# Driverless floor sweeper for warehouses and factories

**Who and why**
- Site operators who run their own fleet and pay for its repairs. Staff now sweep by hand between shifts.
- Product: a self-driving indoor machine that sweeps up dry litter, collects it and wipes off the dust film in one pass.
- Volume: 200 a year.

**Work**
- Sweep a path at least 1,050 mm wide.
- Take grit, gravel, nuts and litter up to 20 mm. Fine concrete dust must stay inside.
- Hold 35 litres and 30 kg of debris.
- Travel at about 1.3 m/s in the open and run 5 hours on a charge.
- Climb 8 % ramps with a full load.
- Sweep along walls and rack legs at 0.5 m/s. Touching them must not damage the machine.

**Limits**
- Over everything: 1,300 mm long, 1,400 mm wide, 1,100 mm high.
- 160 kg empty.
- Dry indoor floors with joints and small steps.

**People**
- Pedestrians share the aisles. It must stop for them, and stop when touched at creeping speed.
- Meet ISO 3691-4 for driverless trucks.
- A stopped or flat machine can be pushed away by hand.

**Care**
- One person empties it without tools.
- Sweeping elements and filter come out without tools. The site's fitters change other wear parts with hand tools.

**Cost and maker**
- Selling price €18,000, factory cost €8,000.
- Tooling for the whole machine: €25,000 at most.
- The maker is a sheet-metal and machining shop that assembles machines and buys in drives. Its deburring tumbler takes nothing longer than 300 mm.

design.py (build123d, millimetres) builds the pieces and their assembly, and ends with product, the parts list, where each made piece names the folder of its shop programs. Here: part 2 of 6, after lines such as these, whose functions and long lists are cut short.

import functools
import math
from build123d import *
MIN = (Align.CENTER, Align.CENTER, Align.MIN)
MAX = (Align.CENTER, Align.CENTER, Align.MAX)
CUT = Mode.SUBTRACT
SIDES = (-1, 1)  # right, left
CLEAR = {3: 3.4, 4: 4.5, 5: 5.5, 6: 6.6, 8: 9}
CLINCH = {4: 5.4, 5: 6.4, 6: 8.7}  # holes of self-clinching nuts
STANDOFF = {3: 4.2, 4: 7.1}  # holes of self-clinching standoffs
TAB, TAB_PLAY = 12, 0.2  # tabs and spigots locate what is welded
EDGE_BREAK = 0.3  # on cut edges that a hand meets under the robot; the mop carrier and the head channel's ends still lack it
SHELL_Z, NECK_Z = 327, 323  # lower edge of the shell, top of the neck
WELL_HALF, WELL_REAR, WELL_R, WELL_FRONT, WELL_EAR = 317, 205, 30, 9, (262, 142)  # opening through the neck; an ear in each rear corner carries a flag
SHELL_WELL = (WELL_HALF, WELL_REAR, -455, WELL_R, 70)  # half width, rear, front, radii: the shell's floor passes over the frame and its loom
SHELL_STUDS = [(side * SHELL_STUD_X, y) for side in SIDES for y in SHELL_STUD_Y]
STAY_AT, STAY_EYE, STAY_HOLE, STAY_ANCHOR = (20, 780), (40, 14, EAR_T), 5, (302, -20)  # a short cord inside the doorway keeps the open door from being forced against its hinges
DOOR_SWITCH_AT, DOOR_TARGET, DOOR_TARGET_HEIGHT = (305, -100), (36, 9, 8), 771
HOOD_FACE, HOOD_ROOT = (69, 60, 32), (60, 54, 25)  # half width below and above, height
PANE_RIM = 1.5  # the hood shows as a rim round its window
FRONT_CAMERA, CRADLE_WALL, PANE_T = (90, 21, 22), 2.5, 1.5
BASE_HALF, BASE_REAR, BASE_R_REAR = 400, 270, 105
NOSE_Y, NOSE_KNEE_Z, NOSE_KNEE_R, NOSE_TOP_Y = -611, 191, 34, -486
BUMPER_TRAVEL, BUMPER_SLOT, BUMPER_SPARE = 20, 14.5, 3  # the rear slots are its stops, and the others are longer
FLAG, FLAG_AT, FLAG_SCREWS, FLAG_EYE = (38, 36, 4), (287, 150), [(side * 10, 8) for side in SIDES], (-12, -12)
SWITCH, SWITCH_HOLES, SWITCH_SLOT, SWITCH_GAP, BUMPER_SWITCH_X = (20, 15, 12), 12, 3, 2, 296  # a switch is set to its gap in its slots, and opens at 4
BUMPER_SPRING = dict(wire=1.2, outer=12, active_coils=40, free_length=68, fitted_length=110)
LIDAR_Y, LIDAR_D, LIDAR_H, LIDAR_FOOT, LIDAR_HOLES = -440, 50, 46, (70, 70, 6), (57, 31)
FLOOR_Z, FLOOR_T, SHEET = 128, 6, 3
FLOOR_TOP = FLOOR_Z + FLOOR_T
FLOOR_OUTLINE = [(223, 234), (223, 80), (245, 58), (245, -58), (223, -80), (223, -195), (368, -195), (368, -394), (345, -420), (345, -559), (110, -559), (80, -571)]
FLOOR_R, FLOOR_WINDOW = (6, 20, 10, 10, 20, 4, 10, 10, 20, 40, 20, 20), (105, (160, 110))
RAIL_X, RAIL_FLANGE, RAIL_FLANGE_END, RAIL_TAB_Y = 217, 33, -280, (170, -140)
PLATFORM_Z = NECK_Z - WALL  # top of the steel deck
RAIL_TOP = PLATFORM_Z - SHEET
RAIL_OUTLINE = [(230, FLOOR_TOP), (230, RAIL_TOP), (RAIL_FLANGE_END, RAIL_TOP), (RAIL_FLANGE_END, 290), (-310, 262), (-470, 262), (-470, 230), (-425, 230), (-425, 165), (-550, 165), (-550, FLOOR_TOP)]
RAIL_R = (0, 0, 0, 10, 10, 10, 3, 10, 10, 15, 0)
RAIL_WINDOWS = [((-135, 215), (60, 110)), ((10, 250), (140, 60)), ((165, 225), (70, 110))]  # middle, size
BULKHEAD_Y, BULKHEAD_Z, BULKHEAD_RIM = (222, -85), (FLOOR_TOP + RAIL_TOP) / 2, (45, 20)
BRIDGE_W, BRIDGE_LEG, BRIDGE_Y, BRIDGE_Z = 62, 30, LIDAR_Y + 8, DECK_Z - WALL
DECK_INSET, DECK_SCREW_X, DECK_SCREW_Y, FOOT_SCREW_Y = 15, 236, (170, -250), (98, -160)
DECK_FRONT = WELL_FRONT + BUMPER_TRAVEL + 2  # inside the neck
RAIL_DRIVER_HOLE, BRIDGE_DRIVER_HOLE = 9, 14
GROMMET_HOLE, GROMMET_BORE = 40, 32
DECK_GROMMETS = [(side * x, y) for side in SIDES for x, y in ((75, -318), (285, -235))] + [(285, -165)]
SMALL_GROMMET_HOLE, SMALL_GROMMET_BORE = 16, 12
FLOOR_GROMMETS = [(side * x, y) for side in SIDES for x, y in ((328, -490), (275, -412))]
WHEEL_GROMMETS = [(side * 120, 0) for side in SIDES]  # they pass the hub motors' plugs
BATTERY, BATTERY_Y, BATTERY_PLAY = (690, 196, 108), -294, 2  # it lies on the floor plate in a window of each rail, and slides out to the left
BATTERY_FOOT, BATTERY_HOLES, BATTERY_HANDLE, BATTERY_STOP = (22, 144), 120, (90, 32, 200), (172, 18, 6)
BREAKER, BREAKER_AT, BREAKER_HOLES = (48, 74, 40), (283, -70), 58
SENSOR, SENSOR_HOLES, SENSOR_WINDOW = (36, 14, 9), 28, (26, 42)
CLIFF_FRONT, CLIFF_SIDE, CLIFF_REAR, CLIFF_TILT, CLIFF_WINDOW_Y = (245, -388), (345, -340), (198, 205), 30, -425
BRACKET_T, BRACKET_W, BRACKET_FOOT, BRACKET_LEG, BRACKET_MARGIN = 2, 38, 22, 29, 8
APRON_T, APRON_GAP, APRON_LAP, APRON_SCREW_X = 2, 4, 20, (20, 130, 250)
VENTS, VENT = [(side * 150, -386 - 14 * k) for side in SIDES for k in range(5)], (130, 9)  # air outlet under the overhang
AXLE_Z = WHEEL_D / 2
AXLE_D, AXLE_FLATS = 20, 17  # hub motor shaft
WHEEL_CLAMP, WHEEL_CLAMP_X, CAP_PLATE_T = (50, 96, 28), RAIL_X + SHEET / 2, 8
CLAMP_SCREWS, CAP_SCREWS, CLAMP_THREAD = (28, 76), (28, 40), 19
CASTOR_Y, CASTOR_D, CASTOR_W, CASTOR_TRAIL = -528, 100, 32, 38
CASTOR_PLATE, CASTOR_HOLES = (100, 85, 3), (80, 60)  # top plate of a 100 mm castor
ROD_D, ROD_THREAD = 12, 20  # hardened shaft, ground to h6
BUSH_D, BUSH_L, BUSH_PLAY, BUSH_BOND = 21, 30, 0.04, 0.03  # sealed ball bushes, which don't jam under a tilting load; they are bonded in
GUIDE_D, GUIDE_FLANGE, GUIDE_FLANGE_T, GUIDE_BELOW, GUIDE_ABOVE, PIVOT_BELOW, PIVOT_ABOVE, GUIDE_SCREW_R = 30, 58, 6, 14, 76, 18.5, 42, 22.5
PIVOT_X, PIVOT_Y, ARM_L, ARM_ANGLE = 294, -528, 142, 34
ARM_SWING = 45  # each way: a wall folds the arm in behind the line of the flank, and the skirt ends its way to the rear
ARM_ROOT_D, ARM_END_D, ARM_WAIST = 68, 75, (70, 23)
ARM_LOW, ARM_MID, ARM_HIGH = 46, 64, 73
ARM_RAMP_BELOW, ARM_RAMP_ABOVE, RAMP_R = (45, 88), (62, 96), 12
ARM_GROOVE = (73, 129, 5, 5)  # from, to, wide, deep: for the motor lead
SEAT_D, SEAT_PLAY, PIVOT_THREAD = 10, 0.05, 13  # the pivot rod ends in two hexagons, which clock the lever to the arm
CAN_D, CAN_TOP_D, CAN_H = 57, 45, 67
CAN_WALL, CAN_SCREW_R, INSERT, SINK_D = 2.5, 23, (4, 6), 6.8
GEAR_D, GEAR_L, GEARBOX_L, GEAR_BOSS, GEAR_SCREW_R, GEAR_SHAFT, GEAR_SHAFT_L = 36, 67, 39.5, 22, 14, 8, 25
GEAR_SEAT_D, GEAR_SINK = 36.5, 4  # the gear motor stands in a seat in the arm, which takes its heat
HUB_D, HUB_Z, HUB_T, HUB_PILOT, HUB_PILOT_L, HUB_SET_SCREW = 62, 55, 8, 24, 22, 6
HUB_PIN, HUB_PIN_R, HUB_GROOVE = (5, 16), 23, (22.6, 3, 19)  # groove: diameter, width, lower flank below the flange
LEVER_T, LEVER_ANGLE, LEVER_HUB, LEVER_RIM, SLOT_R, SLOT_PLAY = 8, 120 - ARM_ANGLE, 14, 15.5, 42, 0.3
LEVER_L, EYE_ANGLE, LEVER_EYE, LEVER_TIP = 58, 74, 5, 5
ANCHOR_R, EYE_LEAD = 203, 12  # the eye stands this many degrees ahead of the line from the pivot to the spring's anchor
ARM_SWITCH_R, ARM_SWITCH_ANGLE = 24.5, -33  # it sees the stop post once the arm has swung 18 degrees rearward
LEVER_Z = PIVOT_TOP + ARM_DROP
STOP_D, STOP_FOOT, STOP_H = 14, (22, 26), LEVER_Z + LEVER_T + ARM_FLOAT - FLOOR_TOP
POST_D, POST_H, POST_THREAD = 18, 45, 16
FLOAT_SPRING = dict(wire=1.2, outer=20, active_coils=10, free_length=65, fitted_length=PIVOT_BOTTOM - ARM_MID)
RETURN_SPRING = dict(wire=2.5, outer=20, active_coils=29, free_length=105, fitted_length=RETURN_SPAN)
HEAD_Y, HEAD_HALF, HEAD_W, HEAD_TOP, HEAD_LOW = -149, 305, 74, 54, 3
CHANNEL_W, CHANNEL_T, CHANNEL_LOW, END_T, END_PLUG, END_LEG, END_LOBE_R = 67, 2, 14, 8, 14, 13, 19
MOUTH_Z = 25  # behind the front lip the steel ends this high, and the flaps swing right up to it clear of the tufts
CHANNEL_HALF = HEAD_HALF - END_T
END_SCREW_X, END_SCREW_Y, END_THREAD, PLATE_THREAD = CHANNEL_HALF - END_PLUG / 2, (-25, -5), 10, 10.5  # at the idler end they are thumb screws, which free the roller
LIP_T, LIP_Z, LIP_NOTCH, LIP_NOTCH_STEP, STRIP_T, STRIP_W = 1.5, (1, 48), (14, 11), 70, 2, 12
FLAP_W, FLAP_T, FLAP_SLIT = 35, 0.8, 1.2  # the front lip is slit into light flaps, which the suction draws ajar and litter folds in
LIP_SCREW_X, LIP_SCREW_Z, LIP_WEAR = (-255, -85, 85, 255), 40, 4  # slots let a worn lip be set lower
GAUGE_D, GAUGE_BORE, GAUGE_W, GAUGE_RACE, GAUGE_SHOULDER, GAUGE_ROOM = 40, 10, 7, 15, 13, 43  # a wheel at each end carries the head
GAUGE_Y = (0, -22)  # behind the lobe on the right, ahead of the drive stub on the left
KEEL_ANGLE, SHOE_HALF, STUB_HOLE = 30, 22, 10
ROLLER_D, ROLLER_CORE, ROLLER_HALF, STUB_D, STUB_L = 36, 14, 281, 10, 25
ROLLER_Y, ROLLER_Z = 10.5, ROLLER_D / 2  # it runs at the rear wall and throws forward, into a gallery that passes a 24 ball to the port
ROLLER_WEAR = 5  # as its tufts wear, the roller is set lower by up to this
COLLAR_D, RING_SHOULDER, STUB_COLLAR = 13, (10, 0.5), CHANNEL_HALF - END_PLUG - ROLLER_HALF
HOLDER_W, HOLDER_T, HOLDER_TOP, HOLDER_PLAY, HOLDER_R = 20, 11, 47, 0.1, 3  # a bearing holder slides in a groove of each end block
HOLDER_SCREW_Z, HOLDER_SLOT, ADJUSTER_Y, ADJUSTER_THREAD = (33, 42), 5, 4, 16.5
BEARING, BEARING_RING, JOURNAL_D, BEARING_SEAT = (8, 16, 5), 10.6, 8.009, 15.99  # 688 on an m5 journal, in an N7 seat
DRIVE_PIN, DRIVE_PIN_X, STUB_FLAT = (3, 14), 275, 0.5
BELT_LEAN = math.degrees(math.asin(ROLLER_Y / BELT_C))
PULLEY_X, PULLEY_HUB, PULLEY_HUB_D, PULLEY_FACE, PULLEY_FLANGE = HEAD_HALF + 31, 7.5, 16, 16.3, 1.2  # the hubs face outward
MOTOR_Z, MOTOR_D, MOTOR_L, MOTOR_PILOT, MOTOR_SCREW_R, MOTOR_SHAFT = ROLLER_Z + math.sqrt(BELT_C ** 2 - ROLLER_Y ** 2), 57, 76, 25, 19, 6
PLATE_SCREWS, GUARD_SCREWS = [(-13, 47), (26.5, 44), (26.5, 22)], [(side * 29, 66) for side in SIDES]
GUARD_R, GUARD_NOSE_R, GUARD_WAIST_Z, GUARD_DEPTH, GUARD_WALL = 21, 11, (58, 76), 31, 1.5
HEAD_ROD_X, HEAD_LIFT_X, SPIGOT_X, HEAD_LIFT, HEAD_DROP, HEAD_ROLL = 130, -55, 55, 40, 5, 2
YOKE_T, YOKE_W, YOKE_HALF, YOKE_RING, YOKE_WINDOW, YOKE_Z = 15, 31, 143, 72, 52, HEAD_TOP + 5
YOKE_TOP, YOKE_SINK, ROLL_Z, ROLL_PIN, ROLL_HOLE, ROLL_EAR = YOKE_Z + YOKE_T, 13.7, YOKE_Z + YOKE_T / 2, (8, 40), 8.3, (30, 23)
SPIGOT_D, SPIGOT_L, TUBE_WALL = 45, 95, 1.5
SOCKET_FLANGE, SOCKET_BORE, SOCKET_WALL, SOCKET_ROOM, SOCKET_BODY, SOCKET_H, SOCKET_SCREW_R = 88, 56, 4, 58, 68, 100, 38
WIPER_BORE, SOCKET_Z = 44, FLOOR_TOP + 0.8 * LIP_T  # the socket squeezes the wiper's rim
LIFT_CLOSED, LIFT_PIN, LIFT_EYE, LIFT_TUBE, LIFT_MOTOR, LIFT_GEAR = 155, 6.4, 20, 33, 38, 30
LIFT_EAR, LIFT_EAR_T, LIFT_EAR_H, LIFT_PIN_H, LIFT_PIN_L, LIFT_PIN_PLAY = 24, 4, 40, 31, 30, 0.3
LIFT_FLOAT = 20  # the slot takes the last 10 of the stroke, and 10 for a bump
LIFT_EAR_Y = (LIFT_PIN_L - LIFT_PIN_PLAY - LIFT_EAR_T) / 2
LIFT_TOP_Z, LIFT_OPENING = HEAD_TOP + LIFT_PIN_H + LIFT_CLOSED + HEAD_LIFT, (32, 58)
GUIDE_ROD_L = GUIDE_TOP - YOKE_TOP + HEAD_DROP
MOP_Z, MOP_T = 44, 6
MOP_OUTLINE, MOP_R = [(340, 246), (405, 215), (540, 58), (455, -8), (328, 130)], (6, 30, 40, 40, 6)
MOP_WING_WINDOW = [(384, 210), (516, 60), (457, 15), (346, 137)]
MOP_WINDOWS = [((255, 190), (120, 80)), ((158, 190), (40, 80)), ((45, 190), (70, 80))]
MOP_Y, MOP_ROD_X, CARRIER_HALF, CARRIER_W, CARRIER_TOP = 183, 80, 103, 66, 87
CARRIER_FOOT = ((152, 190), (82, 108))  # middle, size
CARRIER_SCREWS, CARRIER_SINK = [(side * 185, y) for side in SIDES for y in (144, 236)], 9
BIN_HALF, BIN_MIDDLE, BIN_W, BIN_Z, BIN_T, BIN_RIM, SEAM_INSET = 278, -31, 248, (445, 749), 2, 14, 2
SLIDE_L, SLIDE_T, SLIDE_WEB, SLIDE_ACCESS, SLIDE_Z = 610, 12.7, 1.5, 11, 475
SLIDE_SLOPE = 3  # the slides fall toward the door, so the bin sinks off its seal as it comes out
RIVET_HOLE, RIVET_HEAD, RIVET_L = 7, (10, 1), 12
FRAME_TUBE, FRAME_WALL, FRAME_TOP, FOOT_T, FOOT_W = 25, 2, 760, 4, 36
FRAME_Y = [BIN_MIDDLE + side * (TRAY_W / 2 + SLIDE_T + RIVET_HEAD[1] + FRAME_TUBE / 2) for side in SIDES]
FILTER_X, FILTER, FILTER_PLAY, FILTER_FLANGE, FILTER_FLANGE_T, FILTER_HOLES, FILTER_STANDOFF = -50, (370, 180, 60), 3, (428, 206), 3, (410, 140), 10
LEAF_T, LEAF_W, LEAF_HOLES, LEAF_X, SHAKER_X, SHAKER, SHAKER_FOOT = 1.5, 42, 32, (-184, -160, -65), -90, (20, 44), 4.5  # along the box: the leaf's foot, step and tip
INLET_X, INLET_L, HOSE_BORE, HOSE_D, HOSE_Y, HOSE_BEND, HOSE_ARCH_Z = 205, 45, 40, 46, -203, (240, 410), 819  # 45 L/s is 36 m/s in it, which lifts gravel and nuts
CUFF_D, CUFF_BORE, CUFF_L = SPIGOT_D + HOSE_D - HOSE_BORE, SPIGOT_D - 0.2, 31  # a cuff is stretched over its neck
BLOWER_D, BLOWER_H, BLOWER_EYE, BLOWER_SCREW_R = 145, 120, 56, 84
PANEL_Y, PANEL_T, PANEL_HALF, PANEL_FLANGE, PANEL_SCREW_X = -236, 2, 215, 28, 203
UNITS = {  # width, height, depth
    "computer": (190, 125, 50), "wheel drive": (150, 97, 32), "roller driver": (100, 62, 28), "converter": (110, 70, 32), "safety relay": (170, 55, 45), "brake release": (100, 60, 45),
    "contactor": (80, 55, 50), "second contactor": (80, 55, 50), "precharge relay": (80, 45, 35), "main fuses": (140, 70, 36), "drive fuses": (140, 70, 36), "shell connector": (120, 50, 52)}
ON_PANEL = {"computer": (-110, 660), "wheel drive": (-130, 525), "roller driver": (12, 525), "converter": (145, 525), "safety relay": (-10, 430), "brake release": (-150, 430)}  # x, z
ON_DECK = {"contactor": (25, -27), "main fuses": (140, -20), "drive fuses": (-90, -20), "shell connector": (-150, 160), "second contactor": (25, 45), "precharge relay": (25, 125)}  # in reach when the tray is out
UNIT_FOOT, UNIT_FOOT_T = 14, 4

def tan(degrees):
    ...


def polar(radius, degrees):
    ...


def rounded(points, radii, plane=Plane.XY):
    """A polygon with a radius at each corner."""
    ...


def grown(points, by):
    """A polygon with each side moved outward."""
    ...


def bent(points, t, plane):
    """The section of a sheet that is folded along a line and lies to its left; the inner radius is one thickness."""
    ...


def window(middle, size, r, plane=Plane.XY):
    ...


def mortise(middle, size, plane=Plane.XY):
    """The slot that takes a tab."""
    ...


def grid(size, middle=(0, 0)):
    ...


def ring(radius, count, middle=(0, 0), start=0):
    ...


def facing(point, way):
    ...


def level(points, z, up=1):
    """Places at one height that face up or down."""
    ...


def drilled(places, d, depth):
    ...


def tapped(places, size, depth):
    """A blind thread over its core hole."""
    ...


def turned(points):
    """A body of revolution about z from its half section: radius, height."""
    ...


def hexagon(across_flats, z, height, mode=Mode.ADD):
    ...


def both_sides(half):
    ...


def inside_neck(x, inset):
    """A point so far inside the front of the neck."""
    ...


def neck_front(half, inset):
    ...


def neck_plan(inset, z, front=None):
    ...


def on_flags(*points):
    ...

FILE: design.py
def make_camera_window():
    below, above, high = HOOD_FACE
    with BuildPart() as pane:
        extrude(rounded(both_sides([(below - PANE_RIM, PANE_RIM - high / 2), (above - PANE_RIM, high / 2 - PANE_RIM)]), (2, 10, 10, 2)), -PANE_T)
    return pane.part


def make_apron():
    """Stands over the neck and closes the shell's floor ahead of it; the air leaves through it, and the front cliff sensors look through it."""
    half, _, front, _, r = SHELL_WELL
    top, radii = Plane.XY.offset(SHELL_Z + APRON_T), (WELL_R, 5, r - APRON_GAP)
    with BuildPart() as apron:
        extrude(rounded(both_sides([*reversed(neck_front(half - APRON_GAP, DECK_FRONT + APRON_LAP)), (half - APRON_GAP, front + APRON_GAP)]), radii + radii[::-1], top), -APRON_T)
        extrude([window(at, VENT, VENT[1] / 2, top) for at in VENTS] + [window((side * CLIFF_FRONT[0], CLIFF_WINDOW_Y), SENSOR_WINDOW, 6, top) for side in SIDES], -APRON_T, mode=CUT)
        drilled(level(APRON_SCREWS, SHELL_Z + APRON_T), CLEAR[4], APRON_T)
        drilled(level(bracket_screws(CLIFF_FRONT), SHELL_Z + APRON_T), 3, APRON_T)
    return apron.part


# ---------------------------------------------------------------- chassis
PIVOTS = [(side * PIVOT_X, PIVOT_Y) for side in SIDES]
HEAD_RODS = [(side * HEAD_ROD_X, HEAD_Y) for side in SIDES]
MOP_RODS = [(side * MOP_ROD_X, MOP_Y) for side in SIDES]
GUIDES = PIVOTS + HEAD_RODS + MOP_RODS
GUIDE_HOLES, SOCKET_HOLES = ring(GUIDE_SCREW_R, 3, start=90), ring(SOCKET_SCREW_R, 3, start=90)
GUIDE_SCREWS = [(x + a, y + b) for x, y in GUIDES for a, b in GUIDE_HOLES]
LIFTS = [(HEAD_LIFT_X, HEAD_Y), (0, MOP_Y)]
SOCKET_SCREWS = [(SPIGOT_X + x, HEAD_Y + y) for x, y in SOCKET_HOLES]
WHEEL_CLAMPS = [(side * WHEEL_CLAMP_X, 0) for side in SIDES]
STOP_POSTS, SPRING_POSTS = ([(side * (PIVOT_X + x), PIVOT_Y + y) for side in SIDES] for x, y in (polar(SLOT_R, LEVER_ANGLE), polar(ANCHOR_R, LEVER_ANGLE + EYE_ANGLE - EYE_LEAD)))
SIDE_CLIFFS = [(side * CLIFF_SIDE[0], CLIFF_SIDE[1]) for side in SIDES]
BATTERY_SCREWS = [((BATTERY[0] + BATTERY_FOOT[0]) / 2, BATTERY_Y + side * BATTERY_HOLES / 2) for side in SIDES]
BATTERY_STOP_X = -(BATTERY[0] + BATTERY_STOP[2]) / 2 - BATTERY_PLAY
BUMPER_SWITCHES = [(side * BUMPER_SWITCH_X, FLAG_AT[1] - (FLAG[1] + SWITCH[1]) / 2 - SWITCH_GAP) for side in SIDES]
BUMPER_ANCHORS = on_flags((FLAG_EYE[0], FLAG_EYE[1] - BUMPER_SPRING["fitted_length"]))
SWITCH_SCREWS = [(side * SWITCH_HOLES / 2, 0) for side in SIDES]
APRON_SCREWS = [inside_neck(side * x, DECK_FRONT + APRON_LAP / 2) for side in SIDES for x in APRON_SCREW_X]
DECK_SCREWS = [(side * DECK_SCREW_X, y) for side in SIDES for y in DECK_SCREW_Y]
FOOT_SCREWS = [(side * DECK_SCREW_X, y) for side in SIDES for y in FOOT_SCREW_Y]
BREAKER_SCREWS = [(BREAKER_AT[0], BREAKER_AT[1] + side * BREAKER_HOLES / 2) for side in SIDES]
PANEL_FOOT_SCREWS = [(side * PANEL_SCREW_X, PANEL_Y + PANEL_FLANGE - 12) for side in SIDES]
PANEL_TOP_SCREWS = [(side * PANEL_SCREW_X, PANEL_Y - PANEL_FLANGE + 10) for side in SIDES]


def sensor_screws(*middles):
    return [(x + side * SENSOR_HOLES / 2, y) for x, y in middles for side in SIDES]


def bracket_screws(at):
    return sensor_screws(*[(side * at[0], at[1] + BRACKET_FOOT - BRACKET_MARGIN) for side in SIDES])


def ear_mortises(middle, y, z):
    return [mortise((middle[0], middle[1] + side * y), (TAB, LIFT_EAR_T), Plane.XY.offset(z)) for side in SIDES]


def unit_screws(name, middle=(0, 0)):
    width, height, _ = UNITS[name]
    return grid((width - UNIT_FOOT, height - 24), middle) if height > 90 else [(middle[0] + side * (width - UNIT_FOOT) / 2, middle[1]) for side in SIDES]


PANEL_UNIT_SCREWS, DECK_UNIT_SCREWS = ([point for name, at in places.items() for point in unit_screws(name, at)] for places in (ON_PANEL, ON_DECK))


def make_floor_plate():
    underside = Plane.XY.offset(FLOOR_Z)
    with BuildPart() as floor:
        extrude(rounded(both_sides(FLOOR_OUTLINE), FLOOR_R + FLOOR_R[::-1], underside), FLOOR_T)
        openings = [(at, LIFT_OPENING) for at in LIFTS] + [((side * FLOOR_WINDOW[0], BATTERY_Y), FLOOR_WINDOW[1]) for side in SIDES]
        extrude([window(at, size, 6, underside) for at, size in openings], FLOOR_T, mode=CUT)
        chamfer(floor.faces().sort_by(Axis.Z)[0].edges(), EDGE_BREAK)
        for d, points in ((GUIDE_D + 0.6, GUIDES), (5, GUIDE_SCREWS + SOCKET_SCREWS), (SOCKET_BORE + 2, [(SPIGOT_X, HEAD_Y)]), (SMALL_GROMMET_HOLE, FLOOR_GROMMETS), (GROMMET_HOLE, WHEEL_GROMMETS),
                          (CLEAR[8], grid(CASTOR_HOLES, (0, CASTOR_Y)) + [point for at in WHEEL_CLAMPS for point in grid(CLAMP_SCREWS, at)]), (6, BATTERY_SCREWS),
                          (3, sensor_screws(*SIDE_CLIFFS) + bracket_screws(CLIFF_REAR)), (TAB + TAB_PLAY, STOP_POSTS + SPRING_POSTS)):
            drilled(level(points, FLOOR_TOP), d, FLOOR_T)
        extrude([mortise((side * (RAIL_X + FLOOR_T), y), (2 * FLOOR_T, TAB), underside) for side in SIDES for y in RAIL_TAB_Y], FLOOR_T, mode=CUT)
        extrude([mortise((BATTERY_STOP_X, BATTERY_Y + side * (BATTERY_STOP[0] - TAB) / 2), (BATTERY_STOP[2], TAB), underside) for side in SIDES], FLOOR_T, mode=CUT)
    return floor.part


def side_rail(side):
    with BuildPart() as rail:
        extrude(bent([(RAIL_X + RAIL_FLANGE, RAIL_TOP), (RAIL_X, RAIL_TOP), (RAIL_X, FLOOR_TOP)], SHEET, Plane.XZ), -NOSE_Y, both=True)
        extrude(rounded(RAIL_OUTLINE, RAIL_R, Plane.YZ), BASE_HALF, mode=Mode.INTERSECT)
        extrude([window(middle, size, 15, Plane.YZ) for middle, size in RAIL_WINDOWS], BASE_HALF, mode=CUT)
        extrude(window((BATTERY_Y, FLOOR_TOP), (BATTERY[1] + 2 * BATTERY_PLAY, 2 * (BATTERY[2] + BATTERY_PLAY)), 6, Plane.YZ), BASE_HALF, mode=CUT)
        extrude([window((y, FLOOR_TOP), (TAB, 2 * FLOOR_T - 2), 0, Plane.YZ.offset(RAIL_X)) for y in RAIL_TAB_Y], SHEET)
        tabs = [(y, BULKHEAD_Z) for y in BULKHEAD_Y] + [(BRIDGE_Y + way * (BRIDGE_W - SHEET) / 2, BRIDGE_Z - BRIDGE_LEG + TAB / 2) for way in SIDES]
        extrude([mortise(at, (SHEET, TAB), Plane.YZ) for at in tabs], BASE_HALF, mode=CUT)
        drilled(level([(DECK_SCREW_X, y) for y in DECK_SCREW_Y + FOOT_SCREW_Y], RAIL_TOP), CLINCH[6], SHEET)
        drilled(level(grid(CLAMP_SCREWS, WHEEL_CLAMPS[1])[2:], RAIL_TOP), RAIL_DRIVER_HOLE, SHEET)  # a driver reaches the wheel clamp's outer screws
        if side < 0:
            mirror(about=Plane.YZ, mode=Mode.REPLACE)
    return rail.part


def make_left_rail():
    return side_rail(1)


def make_right_rail():
    return side_rail(-1)


def make_bulkhead():
    size = (2 * RAIL_X, RAIL_TOP - FLOOR_TOP)
    with BuildPart() as bulkhead:
        extrude(window((0, 0), size, 2), SHEET / 2, both=True)
        Box(2 * (RAIL_X + SHEET), TAB, SHEET)
        extrude(window((0, 0), [a - 2 * rim for a, rim in zip(size, BULKHEAD_RIM)], 25), SHEET, both=True, mode=CUT)
    return bulkhead.part


def make_lidar_bridge():
    half = BRIDGE_W / 2
    with BuildPart() as bridge:
        extrude(bent([(half, -BRIDGE_LEG), (half, 0), (-half, 0), (-half, -BRIDGE_LEG)], SHEET, Plane.YZ), RAIL_X, both=True)
        with Locations(*[(0, side * (BRIDGE_W - SHEET) / 2, -BRIDGE_LEG) for side in SIDES]):
            Box(2 * (RAIL_X + SHEET), SHEET, TAB, align=MIN)
        drilled(level(grid(LIDAR_HOLES), 0), STANDOFF[4], SHEET)
        drilled(level([(x, y - BRIDGE_Y) for x, y in SPRING_POSTS], 0), BRIDGE_DRIVER_HOLE, SHEET)  # a driver reaches the springs' anchors
    return bridge.part


def make_deck():
    with BuildPart() as deck:
        extrude(neck_plan(DECK_INSET, RAIL_TOP, DECK_FRONT), SHEET)
        extrude(window((SPIGOT_X, (HEAD_Y + HOSE_Y) / 2 + 4), (CUFF_D + 5, CUFF_D + 17), CUFF_D / 2 + 2.5, Plane.XY.offset(RAIL_TOP)), SHEET, mode=CUT)
        for d, points in ((CLEAR[6], DECK_SCREWS + FOOT_SCREWS), (6, SHELL_STUDS), (CLINCH[5], BREAKER_SCREWS + PANEL_FOOT_SCREWS + BUMPER_ANCHORS), (CLINCH[4], DECK_UNIT_SCREWS), (STANDOFF[4], APRON_SCREWS),
                          (GROMMET_HOLE, DECK_GROMMETS), (3, [(x + a, y) for x, y in BUMPER_SWITCHES for a, _ in SWITCH_SCREWS])):
            drilled(level(points, PLATFORM_Z), d, SHEET)
        extrude([slot for at in LIFTS for slot in ear_mortises(at, LIFT_EAR_Y, RAIL_TOP)], SHEET, mode=CUT)
        extrude([window(at, (FLAG[0], BUMPER_TRAVEL + 16), 6, Plane.XY.offset(RAIL_TOP)) for at in on_flags((0, FLAG_SCREWS[0][1] + BUMPER_TRAVEL / 2))], SHEET, mode=CUT)  # for the flags' screws
    return deck.part


def sensor_seat(inside):
    """The middle of the sensor's place near the end of a bracket's leg, on the outside or the inside of its bend."""
    y, z = polar(BRACKET_LEG - BRACKET_MARGIN, 90 + CLIFF_TILT)
    outside = Plane((0, y, z), (1, 0, 0), (0, *polar(-1, CLIFF_TILT))).location
    return outside * Pos(Z=-BRACKET_T) * Rot(X=180) if inside else outside


def make_sensor_bracket():
    with BuildPart() as bracket:
        extrude(bent([polar(BRACKET_LEG, 90 + CLIFF_TILT), (0, 0), (BRACKET_FOOT, 0)], BRACKET_T, Plane.YZ), BRACKET_W / 2, both=True)
        fillet([edge for edge in bracket.edges() if abs(edge.length - BRACKET_T) < 1e-6], 3)
        drilled(level(sensor_screws((0, BRACKET_FOOT - BRACKET_MARGIN)), BRACKET_T), CLEAR[3], BRACKET_T)
        drilled([sensor_seat(False) * Pos(at) for at in sensor_screws((0, 0))], 3, BRACKET_T)
    return bracket.part


def make_battery_stop():
    """The battery's far foot slides under it."""
    length, height, thick = BATTERY_STOP
    half = [(length / 2 - TAB, SHEET + 0.5), (length / 2 - TAB, 1 - FLOOR_T), (length / 2, 1 - FLOOR_T), (length / 2, 0), (length / 2 + thick, 0), (length / 2 + thick, height)]
    with BuildPart() as stop:
        extrude(rounded(both_sides(half), [0] * 5 + [6, 6] + [0] * 5), thick / 2, both=True)
    return stop.part


def make_wheel_clamp():
    """Takes the hub motor's shaft on its flats."""
    width, length, height = WHEEL_CLAMP
    with BuildPart() as clamp:
        Box(width, length, height, align=MAX)
        chamfer(clamp.edges().filter_by(Axis.Z), 2)
        with Locations((0, 0, AXLE_Z + AXLE_FLATS / 2 - FLOOR_Z)):
            Box(width, AXLE_D + 0.3, height, align=MAX, mode=CUT)
        tapped(level(grid(CLAMP_SCREWS), 0), 8, CLAMP_THREAD)
        tapped(level(grid(CAP_SCREWS), -height, -1), 8, CLAMP_THREAD)
    return clamp.part


def make_clamp_cap():
    with BuildPart() as cap:
        extrude(window((0, 0), (WHEEL_CLAMP[0], CAP_SCREWS[1] + 26), 5), -CAP_PLATE_T)
        drilled(level(grid(CAP_SCREWS), 0), CLEAR[8], CAP_PLATE_T)
    return cap.part


def bush_housing(below, above):
    r, bore = GUIDE_D / 2, (BUSH_D + BUSH_BOND) / 2
    with BuildPart() as guide:
        turned([(bore + 0.5, -below), (r - 1, -below), (r, 1 - below), (r, 0), (GUIDE_FLANGE / 2, 0), (GUIDE_FLANGE / 2, GUIDE_FLANGE_T), (r, GUIDE_FLANGE_T),
                (r, above - 1), (r - 1, above), (bore + 0.5, above), (bore, above - 0.5), (bore, 0.5 - below)])
        drilled(level(GUIDE_HOLES, GUIDE_FLANGE_T), CLEAR[5], GUIDE_FLANGE_T)
    return guide.part


def make_guide_housing():
    return bush_housing(GUIDE_BELOW, GUIDE_ABOVE)


def make_pivot_housing():
    return bush_housing(PIVOT_BELOW, PIVOT_ABOVE)


def make_guide_rod():
    with BuildPart() as rod:
        Cylinder(ROD_D / 2, GUIDE_ROD_L, align=MIN)
        chamfer(rod.edges().filter_by(GeomType.CIRCLE), 0.5)
        tapped(level([(0, 0)], GUIDE_ROD_L) + level([(0, 0)], 0, -1), 6, ROD_THREAD)
    return rod.part


def lift_ear(foot):
    """Head and mop hang in the top of the slot, and rest on the floor when the pin runs down it."""
    with BuildPart() as ear:
        extrude(rounded(both_sides([(LIFT_EAR / 2, foot), (LIFT_EAR / 2, LIFT_EAR_H)]), (0, 2, 2, 0)), LIFT_EAR_T / 2, both=True)
        extrude(window((0, LIFT_PIN_H - LIFT_FLOAT / 2), (LIFT_PIN, LIFT_PIN + LIFT_FLOAT), LIFT_PIN / 2), LIFT_EAR_T, both=True, mode=CUT)
    return ear.part


def make_yoke_ear():
    return lift_ear(YOKE_Z - HEAD_TOP)


def make_lift_ear():
    with BuildPart() as ear:
        add(lift_ear(0))
        Box(TAB, 2 * SHEET, LIFT_EAR_T)
    return ear.part


def make_hanger_ear():
    top = RAIL_TOP - LIFT_TOP_Z
    with BuildPart() as ear:
        extrude(rounded([(-LIFT_EAR / 2, -10), (LIFT_EAR / 2, -10), (LIFT_EAR / 2 + 6, top), (-LIFT_EAR / 2 - 6, top)], (8, 8, 0, 0)), LIFT_EAR_T / 2, both=True)
        with Locations((0, top)):
            Box(TAB, 2 * SHEET, LIFT_EAR_T)
        Hole(LIFT_PIN / 2)
    return ear.part


# ---------------------------------------------------------------- side brushes
GEAR_SCREWS = ring(GEAR_SCREW_R, 4, start=45)
CAN_SCREWS = ring(CAN_SCREW_R, 3)
HUB_PINS = ring(HUB_PIN_R, 3, start=60)


def arm_outline():
    root, end, (waist_x, waist) = ARM_ROOT_D / 2, ARM_END_D / 2, ARM_WAIST
    (a, b), (c, d) = polar(root, 68), polar(end, 114)
    return Face(Wire([Edge.make_three_point_arc((a, b), (-root, 0), (a, -b)), Edge.make_three_point_arc((a, -b), (waist_x, -waist), (ARM_L + c, -d)),
                      Edge.make_three_point_arc((ARM_L + c, -d), (ARM_L + end, 0), (ARM_L + c, d)), Edge.make_three_point_arc((ARM_L + c, d), (waist_x, waist), (a, b))]))


def arm_profile():
    back, tip = -ARM_ROOT_D, ARM_L + ARM_END_D
    points = [(back, ARM_LOW), (ARM_RAMP_BELOW[0], ARM_LOW), (ARM_RAMP_BELOW[1], ARM_MID), (tip, ARM_MID), (tip, ARM_HIGH), (ARM_RAMP_ABOVE[1], ARM_HIGH), (ARM_RAMP_ABOVE[0], ARM_MID), (back, ARM_MID)]
    return rounded(points, (0, RAMP_R, RAMP_R, 0, 0, RAMP_R, RAMP_R, 0), Plane.XZ)

def make_brush_arm():
    start, end, wide, deep = ARM_GROOVE
    with BuildPart() as arm:
        extrude(arm_outline(), ARM_HIGH, (0, 0, 1))
        extrude(arm_profile(), ARM_END_D, both=True, mode=Mode.INTERSECT)
        extrude(window(((start + end) / 2, 0), (end - start, wide), wide / 2, Plane.XY.offset(ARM_HIGH)), -deep, mode=CUT)
        hexagon(SEAT_D, 0, ARM_MID, CUT)
        drilled(level([(ARM_L, 0)], ARM_HIGH), GEAR_BOSS + 0.2, ARM_HIGH)
        drilled(level([(ARM_L, 0)], ARM_HIGH), GEAR_SEAT_D, GEAR_SINK)
        with Locations(*level([(ARM_L + x, y) for x, y in GEAR_SCREWS + CAN_SCREWS], ARM_MID, -1)):
            CounterSinkHole(CLEAR[3] / 2, SINK_D / 2, ARM_HIGH - ARM_MID, 90)
    return arm.part


def make_pivot_rod():
    r, low, top = ROD_D / 2, ARM_LOW + 0.5, LEVER_Z + LEVER_T - 0.3
    with BuildPart() as rod:
        turned([(0, low), (r - 0.7, low), (r, low + 0.7), (r, top - 0.7), (r - 0.7, top), (0, top)])
        for shoulder, way in ((ARM_MID, -1), (LEVER_Z, 1)):
            with BuildSketch(Plane.XY.offset(shoulder)):
                Circle(ROD_D)
                RegularPolygon((SEAT_D - SEAT_PLAY) / 2, 6, major_radius=False, mode=CUT)
            extrude(amount=way * ARM_MID, mode=CUT)
        tapped(level([(0, 0)], low, -1) + level([(0, 0)], top), 5, PIVOT_THREAD)
    return rod.part


def lever_blank():
    """The return spring holds the arm in the middle against the turning brush's drag, and brings it back from either side."""
    half = ARM_SWING - math.degrees(SLOT_PLAY / SLOT_R)
    arc = Edge.make_three_point_arc(polar(SLOT_R, -half), (SLOT_R, 0), polar(SLOT_R, half))
    with BuildPart() as lever:
        with BuildSketch():
            add(Face(Wire([Edge.make_line((0, 0), arc @ 0), arc, Edge.make_line(arc @ 1, (0, 0))])))
            offset(amount=LEVER_RIM)
            add(Rot(Z=EYE_ANGLE) * rounded([(0, -LEVER_HUB), (LEVER_L + LEVER_TIP, -LEVER_TIP), (LEVER_L + LEVER_TIP, LEVER_TIP), (0, LEVER_HUB)], (0, LEVER_TIP, LEVER_TIP, 0)))
            fillet(vertices().sort_by_distance(polar(SLOT_R, EYE_ANGLE))[0], LEVER_T / 2)
            SlotArc(arc, STOP_D + 2 * SLOT_PLAY, mode=CUT)  # its ends are the arm's two stops
        extrude(amount=LEVER_T / 2, both=True)
    return lever.part


def arm_switch_place():
    return Rot(Z=ARM_SWITCH_ANGLE - 90) * Pos(0, ARM_SWITCH_R, LEVER_T / 2)


def lever_eye_place():
    return Pos(*polar(LEVER_L, EYE_ANGLE), LEVER_T / 2)


def make_swing_lever():
    """Turned over, it fits the right arm."""
    with BuildPart() as lever:
        add(lever_blank())
        hexagon(SEAT_D, -LEVER_T / 2, LEVER_T, CUT)
        drilled([lever_eye_place()], LEVER_EYE, LEVER_T)
        drilled([arm_switch_place() * Pos(at) for at in SWITCH_SCREWS], 3, LEVER_T)
    return lever.part


def post_spigot():
    r, low = TAB / 2, 1 - FLOOR_T
    return [(0, low), (r - 0.5, low), (r, low + 0.5), (r, 0)]


def make_spring_post():
    r = POST_D / 2
    with BuildPart() as post:
        turned([*post_spigot(), (r, 0), (r, POST_H - 0.5), (r - 0.5, POST_H), (0, POST_H)])
        tapped(level([(0, 0)], POST_H), 8, POST_THREAD)
    return post.part


def make_stop_post():
    """Stands in the lever's slot; the washer on its top ends the arm's float."""
    r, foot, high = STOP_D / 2, STOP_FOOT[0] / 2, STOP_FOOT[1]
    with BuildPart() as post:
        turned([*post_spigot(), (foot, 0), (foot, high - foot + r), (r, high), (r, STOP_H - 0.5), (r - 0.5, STOP_H), (0, STOP_H)])
        tapped(level([(0, 0)], STOP_H), 6, POST_THREAD)
    return post.part


def spring_tube(spring):
    """A spring is drawn as the tube that its coils fill"""
    with BuildPart() as coil:
        Cylinder(spring["outer"] / 2, spring["fitted_length"], align=MIN)
        Hole(spring["outer"] / 2 - spring["wire"])
    return coil.part


def make_float_spring():
    return spring_tube(FLOAT_SPRING)


def make_return_spring():
    return spring_tube(RETURN_SPRING)


def make_bumper_spring():
    return spring_tube(BUMPER_SPRING)


def make_motor_can():
    low, high = CAN_D / 2, CAN_TOP_D / 2
    with BuildPart() as can:
        revolve(rounded([(low, 0), (high, CAN_H), (0, CAN_H), (0, CAN_H - CAN_WALL), (high - CAN_WALL, CAN_H - CAN_WALL), (low - CAN_WALL, 0)], (0, 3, 0, 0, 1, 0), Plane.XZ), Axis.Z)
        with Locations(*level(CAN_SCREWS, 0)):
            Cylinder(INSERT[0], 2 * INSERT[1], align=MIN)
        drilled(level(CAN_SCREWS, 0, -1), INSERT[0], INSERT[1] + 3)
    return can.part


def hub_blank():
    r, pilot, bore = HUB_D / 2, HUB_PILOT / 2, GEAR_SHAFT / 2 + 0.01
    with BuildPart() as hub:
        turned([(bore, -HUB_PILOT_L), (pilot - 1, -HUB_PILOT_L), (pilot, 2 - HUB_PILOT_L), (pilot, 0), (r, 0), (r, HUB_T - 0.5), (r - 0.5, HUB_T), (bore + 0.5, HUB_T), (bore, HUB_T - 0.5)])
    return hub.part


def make_brush_hub():
    """Three pins drive the brush, whose fingers snap into the groove."""
    root, width, below = HUB_GROOVE
    with BuildPart() as hub:
        add(hub_blank())
        revolve(window((root / 2 + 1, width / 2 - below), (2, width), 0, Plane.XZ), Axis.Z, mode=CUT)
        drilled(level(HUB_PINS, HUB_T), HUB_PIN[0] - 0.02, HUB_T)
        drilled([facing((HUB_PILOT / 2, 0, -HUB_SET_SCREW), (1, 0, 0))], 5, HUB_PILOT / 2)
    return hub.part


# ---------------------------------------------------------------- pickup head, about its middle on the floor
ACROSS = Plane((0, 0, 0), (0, 1, 0), (1, 0, 0))  # x along the robot's y, y up
MOTOR_SCREWS = ring(MOTOR_SCREW_R, 4, (0, MOTOR_Z), 45)
ROLLER_AT, HOLDER_SCREWS = (ROLLER_Y, ROLLER_Z), [(ROLLER_Y, z) for z in HOLDER_SCREW_Z]
END_SCREWS = [(side * END_SCREW_X, y) for side in SIDES for y in END_SCREW_Y]
ROLL_EAR_Y = (ROLL_PIN[1] - LIFT_PIN_PLAY - LIFT_EAR_T) / 2


def across(points, x):
    return [ACROSS.location * Pos(y, z, x) for y, z in points]


def lip_screws(side, out=0):
    return [facing((x, side * (CHANNEL_W / 2 + out), LIP_SCREW_Z), (0, side, 0)) for x in LIP_SCREW_X]


def make_head_channel():
    half = CHANNEL_W / 2
    with BuildPart() as channel:
        extrude(bent([(half, CHANNEL_LOW), (half, HEAD_TOP), (-half, HEAD_TOP), (-half, MOUTH_Z)], CHANNEL_T, Plane.YZ), CHANNEL_HALF, both=True)
        for k in (1, 0):  # the front wall's lower edges, then the rear wall's
            chamfer(channel.edges().filter_by(Axis.X).group_by(Axis.Z)[k], EDGE_BREAK)
        drilled(level([(SPIGOT_X, 0)], HEAD_TOP), HOSE_BORE, CHANNEL_T)
        extrude(ear_mortises((0, 0), ROLL_EAR_Y, HEAD_TOP), -CHANNEL_T, mode=CUT)
        extrude(window((-CHANNEL_HALF, ROLLER_Y), (2 * END_PLUG - 2, HOLDER_W - 2), 2, Plane.XY.offset(HEAD_TOP)), -CHANNEL_T, mode=CUT)  # for the adjusting screws
        drilled(level(END_SCREWS, HEAD_TOP), CLEAR[4], CHANNEL_T)
        drilled(lip_screws(-1) + lip_screws(1), 3, CHANNEL_T)
    return channel.part


def make_roll_ear():
    width, height = ROLL_EAR
    with BuildPart() as ear:
        extrude(rounded(both_sides([(width / 2, 0), (width / 2, height)]), (0, 8, 8, 0)), LIFT_EAR_T / 2, both=True)
        Box(TAB, 2 * CHANNEL_T, LIFT_EAR_T)
        with Locations((0, ROLL_Z - HEAD_TOP)):
            Hole(ROLL_HOLE / 2)
    return ear.part


def yoke_screw_places():
    return level([(side * HEAD_ROD_X, 0) for side in SIDES], YOKE_Z, -1)


def roll_hole_place():
    return facing((0, YOKE_W / 2, ROLL_Z), (0, 1, 0))


def yoke_blank():
    with BuildPart() as yoke:
        with BuildSketch(Plane.XY.offset(YOKE_Z)) as outline:
            Rectangle(2 * YOKE_HALF, YOKE_W)
            with Locations((HEAD_LIFT_X, 0), (SPIGOT_X, 0)):
                Circle(YOKE_RING / 2)
            fillet([corner for corner in outline.vertices() if abs(corner.Y) > 1], 5)
            with Locations((SPIGOT_X, 0)):
                Circle(YOKE_WINDOW / 2, mode=CUT)
            add(mortise((HEAD_LIFT_X, 0), (LIFT_EAR, 2 * LIFT_EAR_Y + LIFT_EAR_T)), mode=CUT)
            with Locations((HEAD_LIFT_X, 0)):  # the lift's pin sinks into this
                SlotOverall(YOKE_WINDOW, 2 * LIFT_PIN, rotation=90, mode=CUT)
        extrude(amount=YOKE_T)
    return yoke.part


def make_yoke():
    """Rides on the guide rods. The head rolls on a pin through its middle, until it meets one of its ends."""
    with BuildPart() as yoke:
        add(yoke_blank())
        drilled([roll_hole_place()], ROLL_HOLE, YOKE_W)
        with Locations(*yoke_screw_places()):
            CounterSinkHole(CLEAR[6] / 2, YOKE_SINK / 2, YOKE_T, 90)
    return yoke.part


def tube(d, length):
    with BuildPart() as piece:
        Cylinder(d / 2, length, align=MIN)
        Hole(d / 2 - TUBE_WALL)
    return piece.part


def make_head_spigot():
    return tube(SPIGOT_D, SPIGOT_L)


def make_inlet_spigot():
    return tube(SPIGOT_D, INLET_L)


def make_hose_socket():
    """The head's spigot rises and leans in it without touching; the hose sits on its neck."""
    room, body, flange, bore, neck = SOCKET_BORE / 2, SOCKET_BORE / 2 + SOCKET_WALL, SOCKET_FLANGE / 2, HOSE_BORE / 2, SPIGOT_D / 2
    with BuildPart() as socket:
        turned([(room + 1, 0), (flange - 0.5, 0), (flange, 0.5), (flange, GUIDE_FLANGE_T), (body, GUIDE_FLANGE_T), (body, SOCKET_BODY), (neck, SOCKET_BODY),
                (neck, SOCKET_H - 0.8), (neck - 0.8, SOCKET_H), (bore, SOCKET_H), (bore, SOCKET_ROOM + room - bore), (room, SOCKET_ROOM), (room, 1)])
        drilled(level(SOCKET_HOLES, GUIDE_FLANGE_T), CLEAR[5], GUIDE_FLANGE_T)
    return socket.part


def make_spigot_wiper():
    """Its rim is clamped under the socket, and its lip follows the spigot."""
    with BuildPart() as wiper:
        Cylinder(SOCKET_FLANGE / 2, LIP_T, align=MIN)
        Hole(WIPER_BORE / 2)
        drilled(level(SOCKET_HOLES, LIP_T), CLEAR[5], LIP_T)
    return wiper.part


def end_screw_places(side):
    return [facing((side * y, HEAD_TOP - CHANNEL_T, -END_PLUG / 2), (0, 1, 0)) for y in END_SCREW_Y]


def adjuster_places(height):
    """At the idler end, the screw that draws the holder up and the one that pushes it down."""
    return [facing((side * ADJUSTER_Y - ROLLER_Y, height, HOLDER_T / 2 - END_PLUG), (0, 1, 0)) for side in SIDES]


def upright_slot(y, low, high, width, plane=Plane.XY):
    return window((y, (low + high) / 2), (width, high - low + width), width / 2, plane)


def keel(half, top, r):
    """An outline whose underside lies inside the gauge wheel and runs up in a ramp each way"""
    low = GAUGE_D / 2 - HEAD_LOW
    tip = GAUGE_D / 2 - low / math.cos(math.radians(KEEL_ANGLE))
    return rounded([(0, tip), *both_sides([(half, tip + half * tan(KEEL_ANGLE)), (half, top)])], (low, 3, r, r, 3))


def shoe(half, top, r, low=HEAD_LOW):
    """An outline with a flat sole between its ramps, for the drive end"""
    return rounded(both_sides([(SHOE_HALF, low), (half, low + (half - SHOE_HALF) * tan(KEEL_ANGLE)), (half, top)]), (8, 3, r, r, 3, 8))


def holder_groove(side):
    return window((side * ROLLER_Y, 0), (HOLDER_W + HOLDER_PLAY, 2 * HOLDER_TOP), HOLDER_R, Plane.XY.offset(-END_PLUG))


def end_block(side, outline):
    """Closes the channel and carries a bearing holder and a gauge wheel; z runs outward from the channel's end."""
    axle = [(side * GAUGE_Y[side > 0], GAUGE_D / 2)]
    with BuildPart() as block:
        extrude(outline(HEAD_W / 2, HEAD_TOP, 3), END_T)
        drilled(level(axle, END_T), GAUGE_ROOM, END_T)
        extrude(outline(CHANNEL_W / 2 - CHANNEL_T - 0.3, HEAD_TOP - CHANNEL_T, 3), -END_PLUG)
        with Locations(*axle):
            Cylinder(GAUGE_SHOULDER / 2, (END_T - GAUGE_W) / 2, align=MIN)
            Cylinder(GAUGE_BORE / 2 + 0.005, END_T, align=MIN)
        chamfer(block.faces().group_by(Axis.Z)[-1].sort_by(SortBy.AREA)[0].edges(), 0.5)
        extrude(holder_groove(side), HOLDER_T, mode=CUT)
        tapped(end_screw_places(side), 4, END_THREAD)
    return block.part


def stub_slot():
    return upright_slot(ROLLER_Y, ROLLER_Z - ROLLER_WEAR, ROLLER_Z, STUB_HOLE)


def make_drive_end_block():
    with BuildPart() as block:
        add(end_block(1, shoe))
        extrude([stub_slot(), upright_slot(ROLLER_Y, HOLDER_SCREW_Z[0] - ROLLER_WEAR, HOLDER_SCREW_Z[1], HOLDER_SLOT)], END_PLUG, both=True, mode=CUT)
        tapped(level(PLATE_SCREWS, END_T), 4, PLATE_THREAD)
    return block.part


def make_idler_end_block():
    top = HEAD_TOP - CHANNEL_T
    with BuildPart() as block:
        add(end_block(-1, keel))
        for place, d in zip(adjuster_places(top), (CLEAR[4], 4)):
            drilled([place], d, top - HOLDER_TOP)
    return block.part


def bearing_holder(side):
    low, half = ROLLER_Z - HOLDER_W / 2, HOLDER_W / 2
    with BuildPart() as holder:
        extrude(rounded(both_sides([(half, low), (half, HOLDER_TOP)]), (half, HOLDER_R, HOLDER_R, half), Plane((side * ROLLER_Y, 0, -END_PLUG))), HOLDER_T)
        seat = level([(side * ROLLER_Y, ROLLER_Z)], -END_PLUG, -1)
        drilled(seat, BEARING_SEAT, BEARING[2])
        drilled(seat, COLLAR_D, HOLDER_T)
    return holder.part


def make_drive_holder():
    """Screwed to the motor plate through the block's slot, so the belt keeps its tension when both are set lower."""
    with BuildPart() as holder:
        add(bearing_holder(1))
        drilled(level(HOLDER_SCREWS, -END_PLUG, -1), 4, HOLDER_T)
    return holder.part


def make_idler_holder():
    """Set and locked by two screws that work against each other; they are reached through the right hatch."""
    with BuildPart() as holder:
        add(bearing_holder(-1))
        tapped(adjuster_places(HOLDER_TOP)[:1], 4, ADJUSTER_THREAD)
    return holder.part


def make_end_skirt():
    """Glued on the idler end. Its lobe covers the gauge wheel, and its two legs close the corners beside the ramps."""
    half, leg, middle = HEAD_W / 2, HEAD_W / 2 - END_LEG, END_LOBE_R + 2 * LIP_Z[0]
    gap = (leg - END_LOBE_R) / 2
    with BuildPart() as skirt:
        extrude(rounded(both_sides([(half, LIP_Z[0]), (half, HEAD_TOP)]), (1, 3, 3, 1)), LIP_T)
        with BuildSketch():
            with Locations((0, middle / 2)):
                Rectangle(2 * leg, middle)
            with Locations(*[(side * (END_LOBE_R + gap), middle) for side in SIDES]):
                Circle(gap)
            with Locations((0, middle)):
                Circle(END_LOBE_R, mode=CUT)
        extrude(amount=LIP_T, mode=CUT)
    return skirt.part


def stub_section(end):
    """Plug, collar and journal of a stub shaft; z runs outward from the roller's end."""
    plug, journal, collar, shoulder, step = STUB_D / 2 - 0.02, JOURNAL_D / 2, COLLAR_D / 2, RING_SHOULDER[0] / 2, STUB_COLLAR - RING_SHOULDER[1]
    return [(0, -STUB_L), (plug - 1, -STUB_L), (plug, 1 - STUB_L), (plug, 0), (collar, 0), (collar, step), (shoulder, step), (shoulder, STUB_COLLAR), (journal, STUB_COLLAR), *end]


def make_idler_stub():
    tip = STUB_COLLAR + BEARING[2]
    with BuildPart() as stub:
        turned(stub_section([(JOURNAL_D / 2, tip - 0.5), (JOURNAL_D / 2 - 0.5, tip), (0, tip)]))
    return stub.part


def make_drive_stub():
    seat, tip, r = STUB_COLLAR + BEARING[2] + 1, PULLEY_X - ROLLER_HALF, GEAR_SHAFT / 2 - 0.01
    with BuildPart() as stub:
        turned(stub_section([(JOURNAL_D / 2, seat), (r, seat + 1), (r, tip - 0.5), (r - 0.5, tip), (0, tip)]))
        drilled([facing((STUB_D, 0, DRIVE_PIN_X - ROLLER_HALF), (1, 0, 0))], DRIVE_PIN[0] - 0.02, 2 * STUB_D)
        with Locations((GEAR_SHAFT - STUB_FLAT, 0, tip - PULLEY_HUB / 2)):  # for the pulley's set screw
            Box(GEAR_SHAFT, GEAR_SHAFT, 6, mode=CUT)
    return stub.part


def rubber_lip(t):
    with BuildPart() as lip:
        extrude(window((0, sum(LIP_Z) / 2), (2 * CHANNEL_HALF, LIP_Z[1] - LIP_Z[0]), 1), t)
        extrude([upright_slot(x, LIP_SCREW_Z, LIP_SCREW_Z + LIP_WEAR, CLEAR[3]) for x in LIP_SCREW_X], t, mode=CUT)
    return lip.part


def make_front_lip():
    """Grit comes in through the notches, and larger litter under the flaps."""
    with BuildPart() as lip:
        add(rubber_lip(FLAP_T))
        extrude([window((FLAP_W * k, 0), (FLAP_SLIT, 2 * MOUTH_Z), FLAP_SLIT / 2) for k in range(-7, 8)], FLAP_T, mode=CUT)
        extrude([window((LIP_NOTCH_STEP * (k - 3.5), LIP_Z[0]), (LIP_NOTCH[0], 2 * LIP_NOTCH[1]), 2) for k in range(8)], FLAP_T, mode=CUT)
    return lip.part


def make_rear_lip():
    return rubber_lip(LIP_T)


def make_lip_strip():
    with BuildPart() as strip:
        extrude(window((0, LIP_SCREW_Z), (2 * CHANNEL_HALF, STRIP_W), 2), STRIP_T)
        chamfer(strip.faces().sort_by(Axis.Z)[-1].edges(), EDGE_BREAK)
        drilled(level([(x, LIP_SCREW_Z) for x in LIP_SCREW_X], STRIP_T), CLEAR[3], STRIP_T)
    return strip.part


def make_motor_plate():
    """The motor slides in its slots to tension the belt, and the plate in its own to set the roller lower."""
    with BuildPart() as plate:
        extrude(shoe(HEAD_W / 2, MOTOR_Z + 28, 22, HEAD_LOW + ROLLER_WEAR), SHEET)
        extrude([window(at, (d, d + 3), d / 2) for at, d in [((0, MOTOR_Z), MOTOR_PILOT + 0.4)] + [(at, CLEAR[4]) for at in MOTOR_SCREWS]], SHEET, mode=CUT)
        extrude([upright_slot(y, z, z + ROLLER_WEAR, CLEAR[4]) for y, z in PLATE_SCREWS], SHEET, mode=CUT)
        for d, points in ((STUB_HOLE, [ROLLER_AT]), (CLEAR[4], HOLDER_SCREWS), (3, GUARD_SCREWS)):
            drilled(level(points, SHEET), d, SHEET)
    return plate.part


def make_belt_guard():
    def outline(grow):
        low, top, (waist, shoulder), nose = ROLLER_Z - GUARD_NOSE_R, MOTOR_Z + GUARD_R, GUARD_WAIST_Z, GUARD_NOSE_R - 1 + grow
        front = [(ROLLER_Y - GUARD_NOSE_R - (z - ROLLER_Z) * tan(BELT_LEAN), z) for z in (waist, low)]
        corners = [(ROLLER_Y + GUARD_NOSE_R, low), (ROLLER_Y + GUARD_NOSE_R, top), (-GUARD_R, top), (-GUARD_R, shoulder), *front]
        return rounded(grown(corners, grow), (nose, 8 + grow, 8 + grow, 8 + grow, 8 - grow, nose))
    with BuildPart() as guard:
        extrude(outline(0), GUARD_DEPTH)
        extrude(window((0, GUARD_SCREWS[0][1]), (2 * GUARD_SCREWS[1][0] + 12, 14), 5), 5)
        extrude(outline(-GUARD_WALL), GUARD_DEPTH - GUARD_WALL, mode=CUT)
        drilled(level(GUARD_SCREWS, 5), CLEAR[3], 5)
    return guard.part


# ---------------------------------------------------------------- mop frame
def make_mop_frame():
    """The user slips a dust cloth over it; lowered, it leaves 6 for the pile."""
    with BuildPart() as frame:
        extrude(rounded(both_sides(MOP_OUTLINE), MOP_R + MOP_R[::-1]), MOP_T)
        for side in SIDES:
            extrude(rounded([(side * x, y) for x, y in MOP_WING_WINDOW], 22), MOP_T, mode=CUT)
            extrude([window((side * x, y), size, 10) for (x, y), size in MOP_WINDOWS], MOP_T, mode=CUT)
        for k in (0, -1):
            chamfer(frame.faces().sort_by(Axis.Z)[k].edges(), EDGE_BREAK)
        drilled(level(CARRIER_SCREWS, MOP_T), 4, MOP_T)
    return frame.part


def carrier_blank():
    (foot_x, foot_y), foot = CARRIER_FOOT
    (window_x, window_y), opening = MOP_WINDOWS[1]
    top, half = CARRIER_TOP - MOP_Z - MOP_T, CARRIER_HALF
    with BuildPart() as carrier:
        extrude(bent(both_sides([(foot_x, SHEET), (half, SHEET), (half, top)]), SHEET, Plane.XZ.offset(-MOP_Y)), CARRIER_W / 2, both=True)
        extrude([window((side * foot_x, foot_y), foot, 4) for side in SIDES], SHEET)
        extrude([window((side * window_x, window_y), opening, 10) for side in SIDES], SHEET, mode=CUT)
        extrude(ear_mortises(LIFTS[1], LIFT_EAR_Y, top), -SHEET, mode=CUT)
        drilled(level(MOP_RODS, top), CLEAR[6], SHEET)
    return carrier.part


def make_mop_carrier():
    with BuildPart() as carrier:
        add(carrier_blank())
        with Locations(*level(CARRIER_SCREWS, SHEET)):
            CounterSinkHole(CLEAR[4] / 2, CARRIER_SINK / 2, SHEET, 90)
    return carrier.part


# ---------------------------------------------------------------- upper frame and dust path
BLOWER_SCREWS, FILTER_SCREWS = ring(BLOWER_SCREW_R, 3), grid(FILTER_HOLES, (FILTER_X, BIN_MIDDLE))
LEAF_SCREWS, SHAKER_SCREWS = ([(x, side * LEAF_HOLES / 2) for side in SIDES] for x in (LEAF_X[0] + BRACKET_MARGIN, SHAKER_X))
DOOR_SWITCHES = [(side * DOOR_SWITCH_AT[0], DOOR_SWITCH_AT[1]) for side in SIDES]
STAY_ANCHORS = [(side * STAY_ANCHOR[0], STAY_ANCHOR[1]) for side in SIDES]


def slide_height(x):
    return SLIDE_Z + x * tan(SLIDE_SLOPE)


def rivet_place(side):
    return facing((0, FRAME_TUBE / 2, slide_height(side * DECK_SCREW_X) - PLATFORM_Z - FOOT_T), (0, 1, 0))


def make_frame_post():
    """It has a hole for either end of a slide."""
    with BuildPart() as post:
        extrude(window((0, 0), (FRAME_TUBE, FRAME_TUBE), FRAME_WALL), FRAME_TOP - PLATFORM_Z - FOOT_T)
        Box(FRAME_TUBE - 2 * FRAME_WALL, FRAME_TUBE - 2 * FRAME_WALL, FRAME_TOP, align=MIN, mode=CUT)
        drilled([rivet_place(side) for side in SIDES], RIVET_HOLE, FRAME_WALL)
    return post.part


def make_frame_foot():
    with BuildPart() as foot:
        extrude(window((0, BIN_MIDDLE), (FOOT_W, FRAME_Y[1] - FRAME_Y[0] + FOOT_W), 4), FOOT_T)
        drilled(level([(0, y) for y in FOOT_SCREW_Y], FOOT_T), CLEAR[6], FOOT_T)
        drilled(level([(0, y) for y in FRAME_Y], FOOT_T), 8, FOOT_T)  # vents the posts
    return foot.part
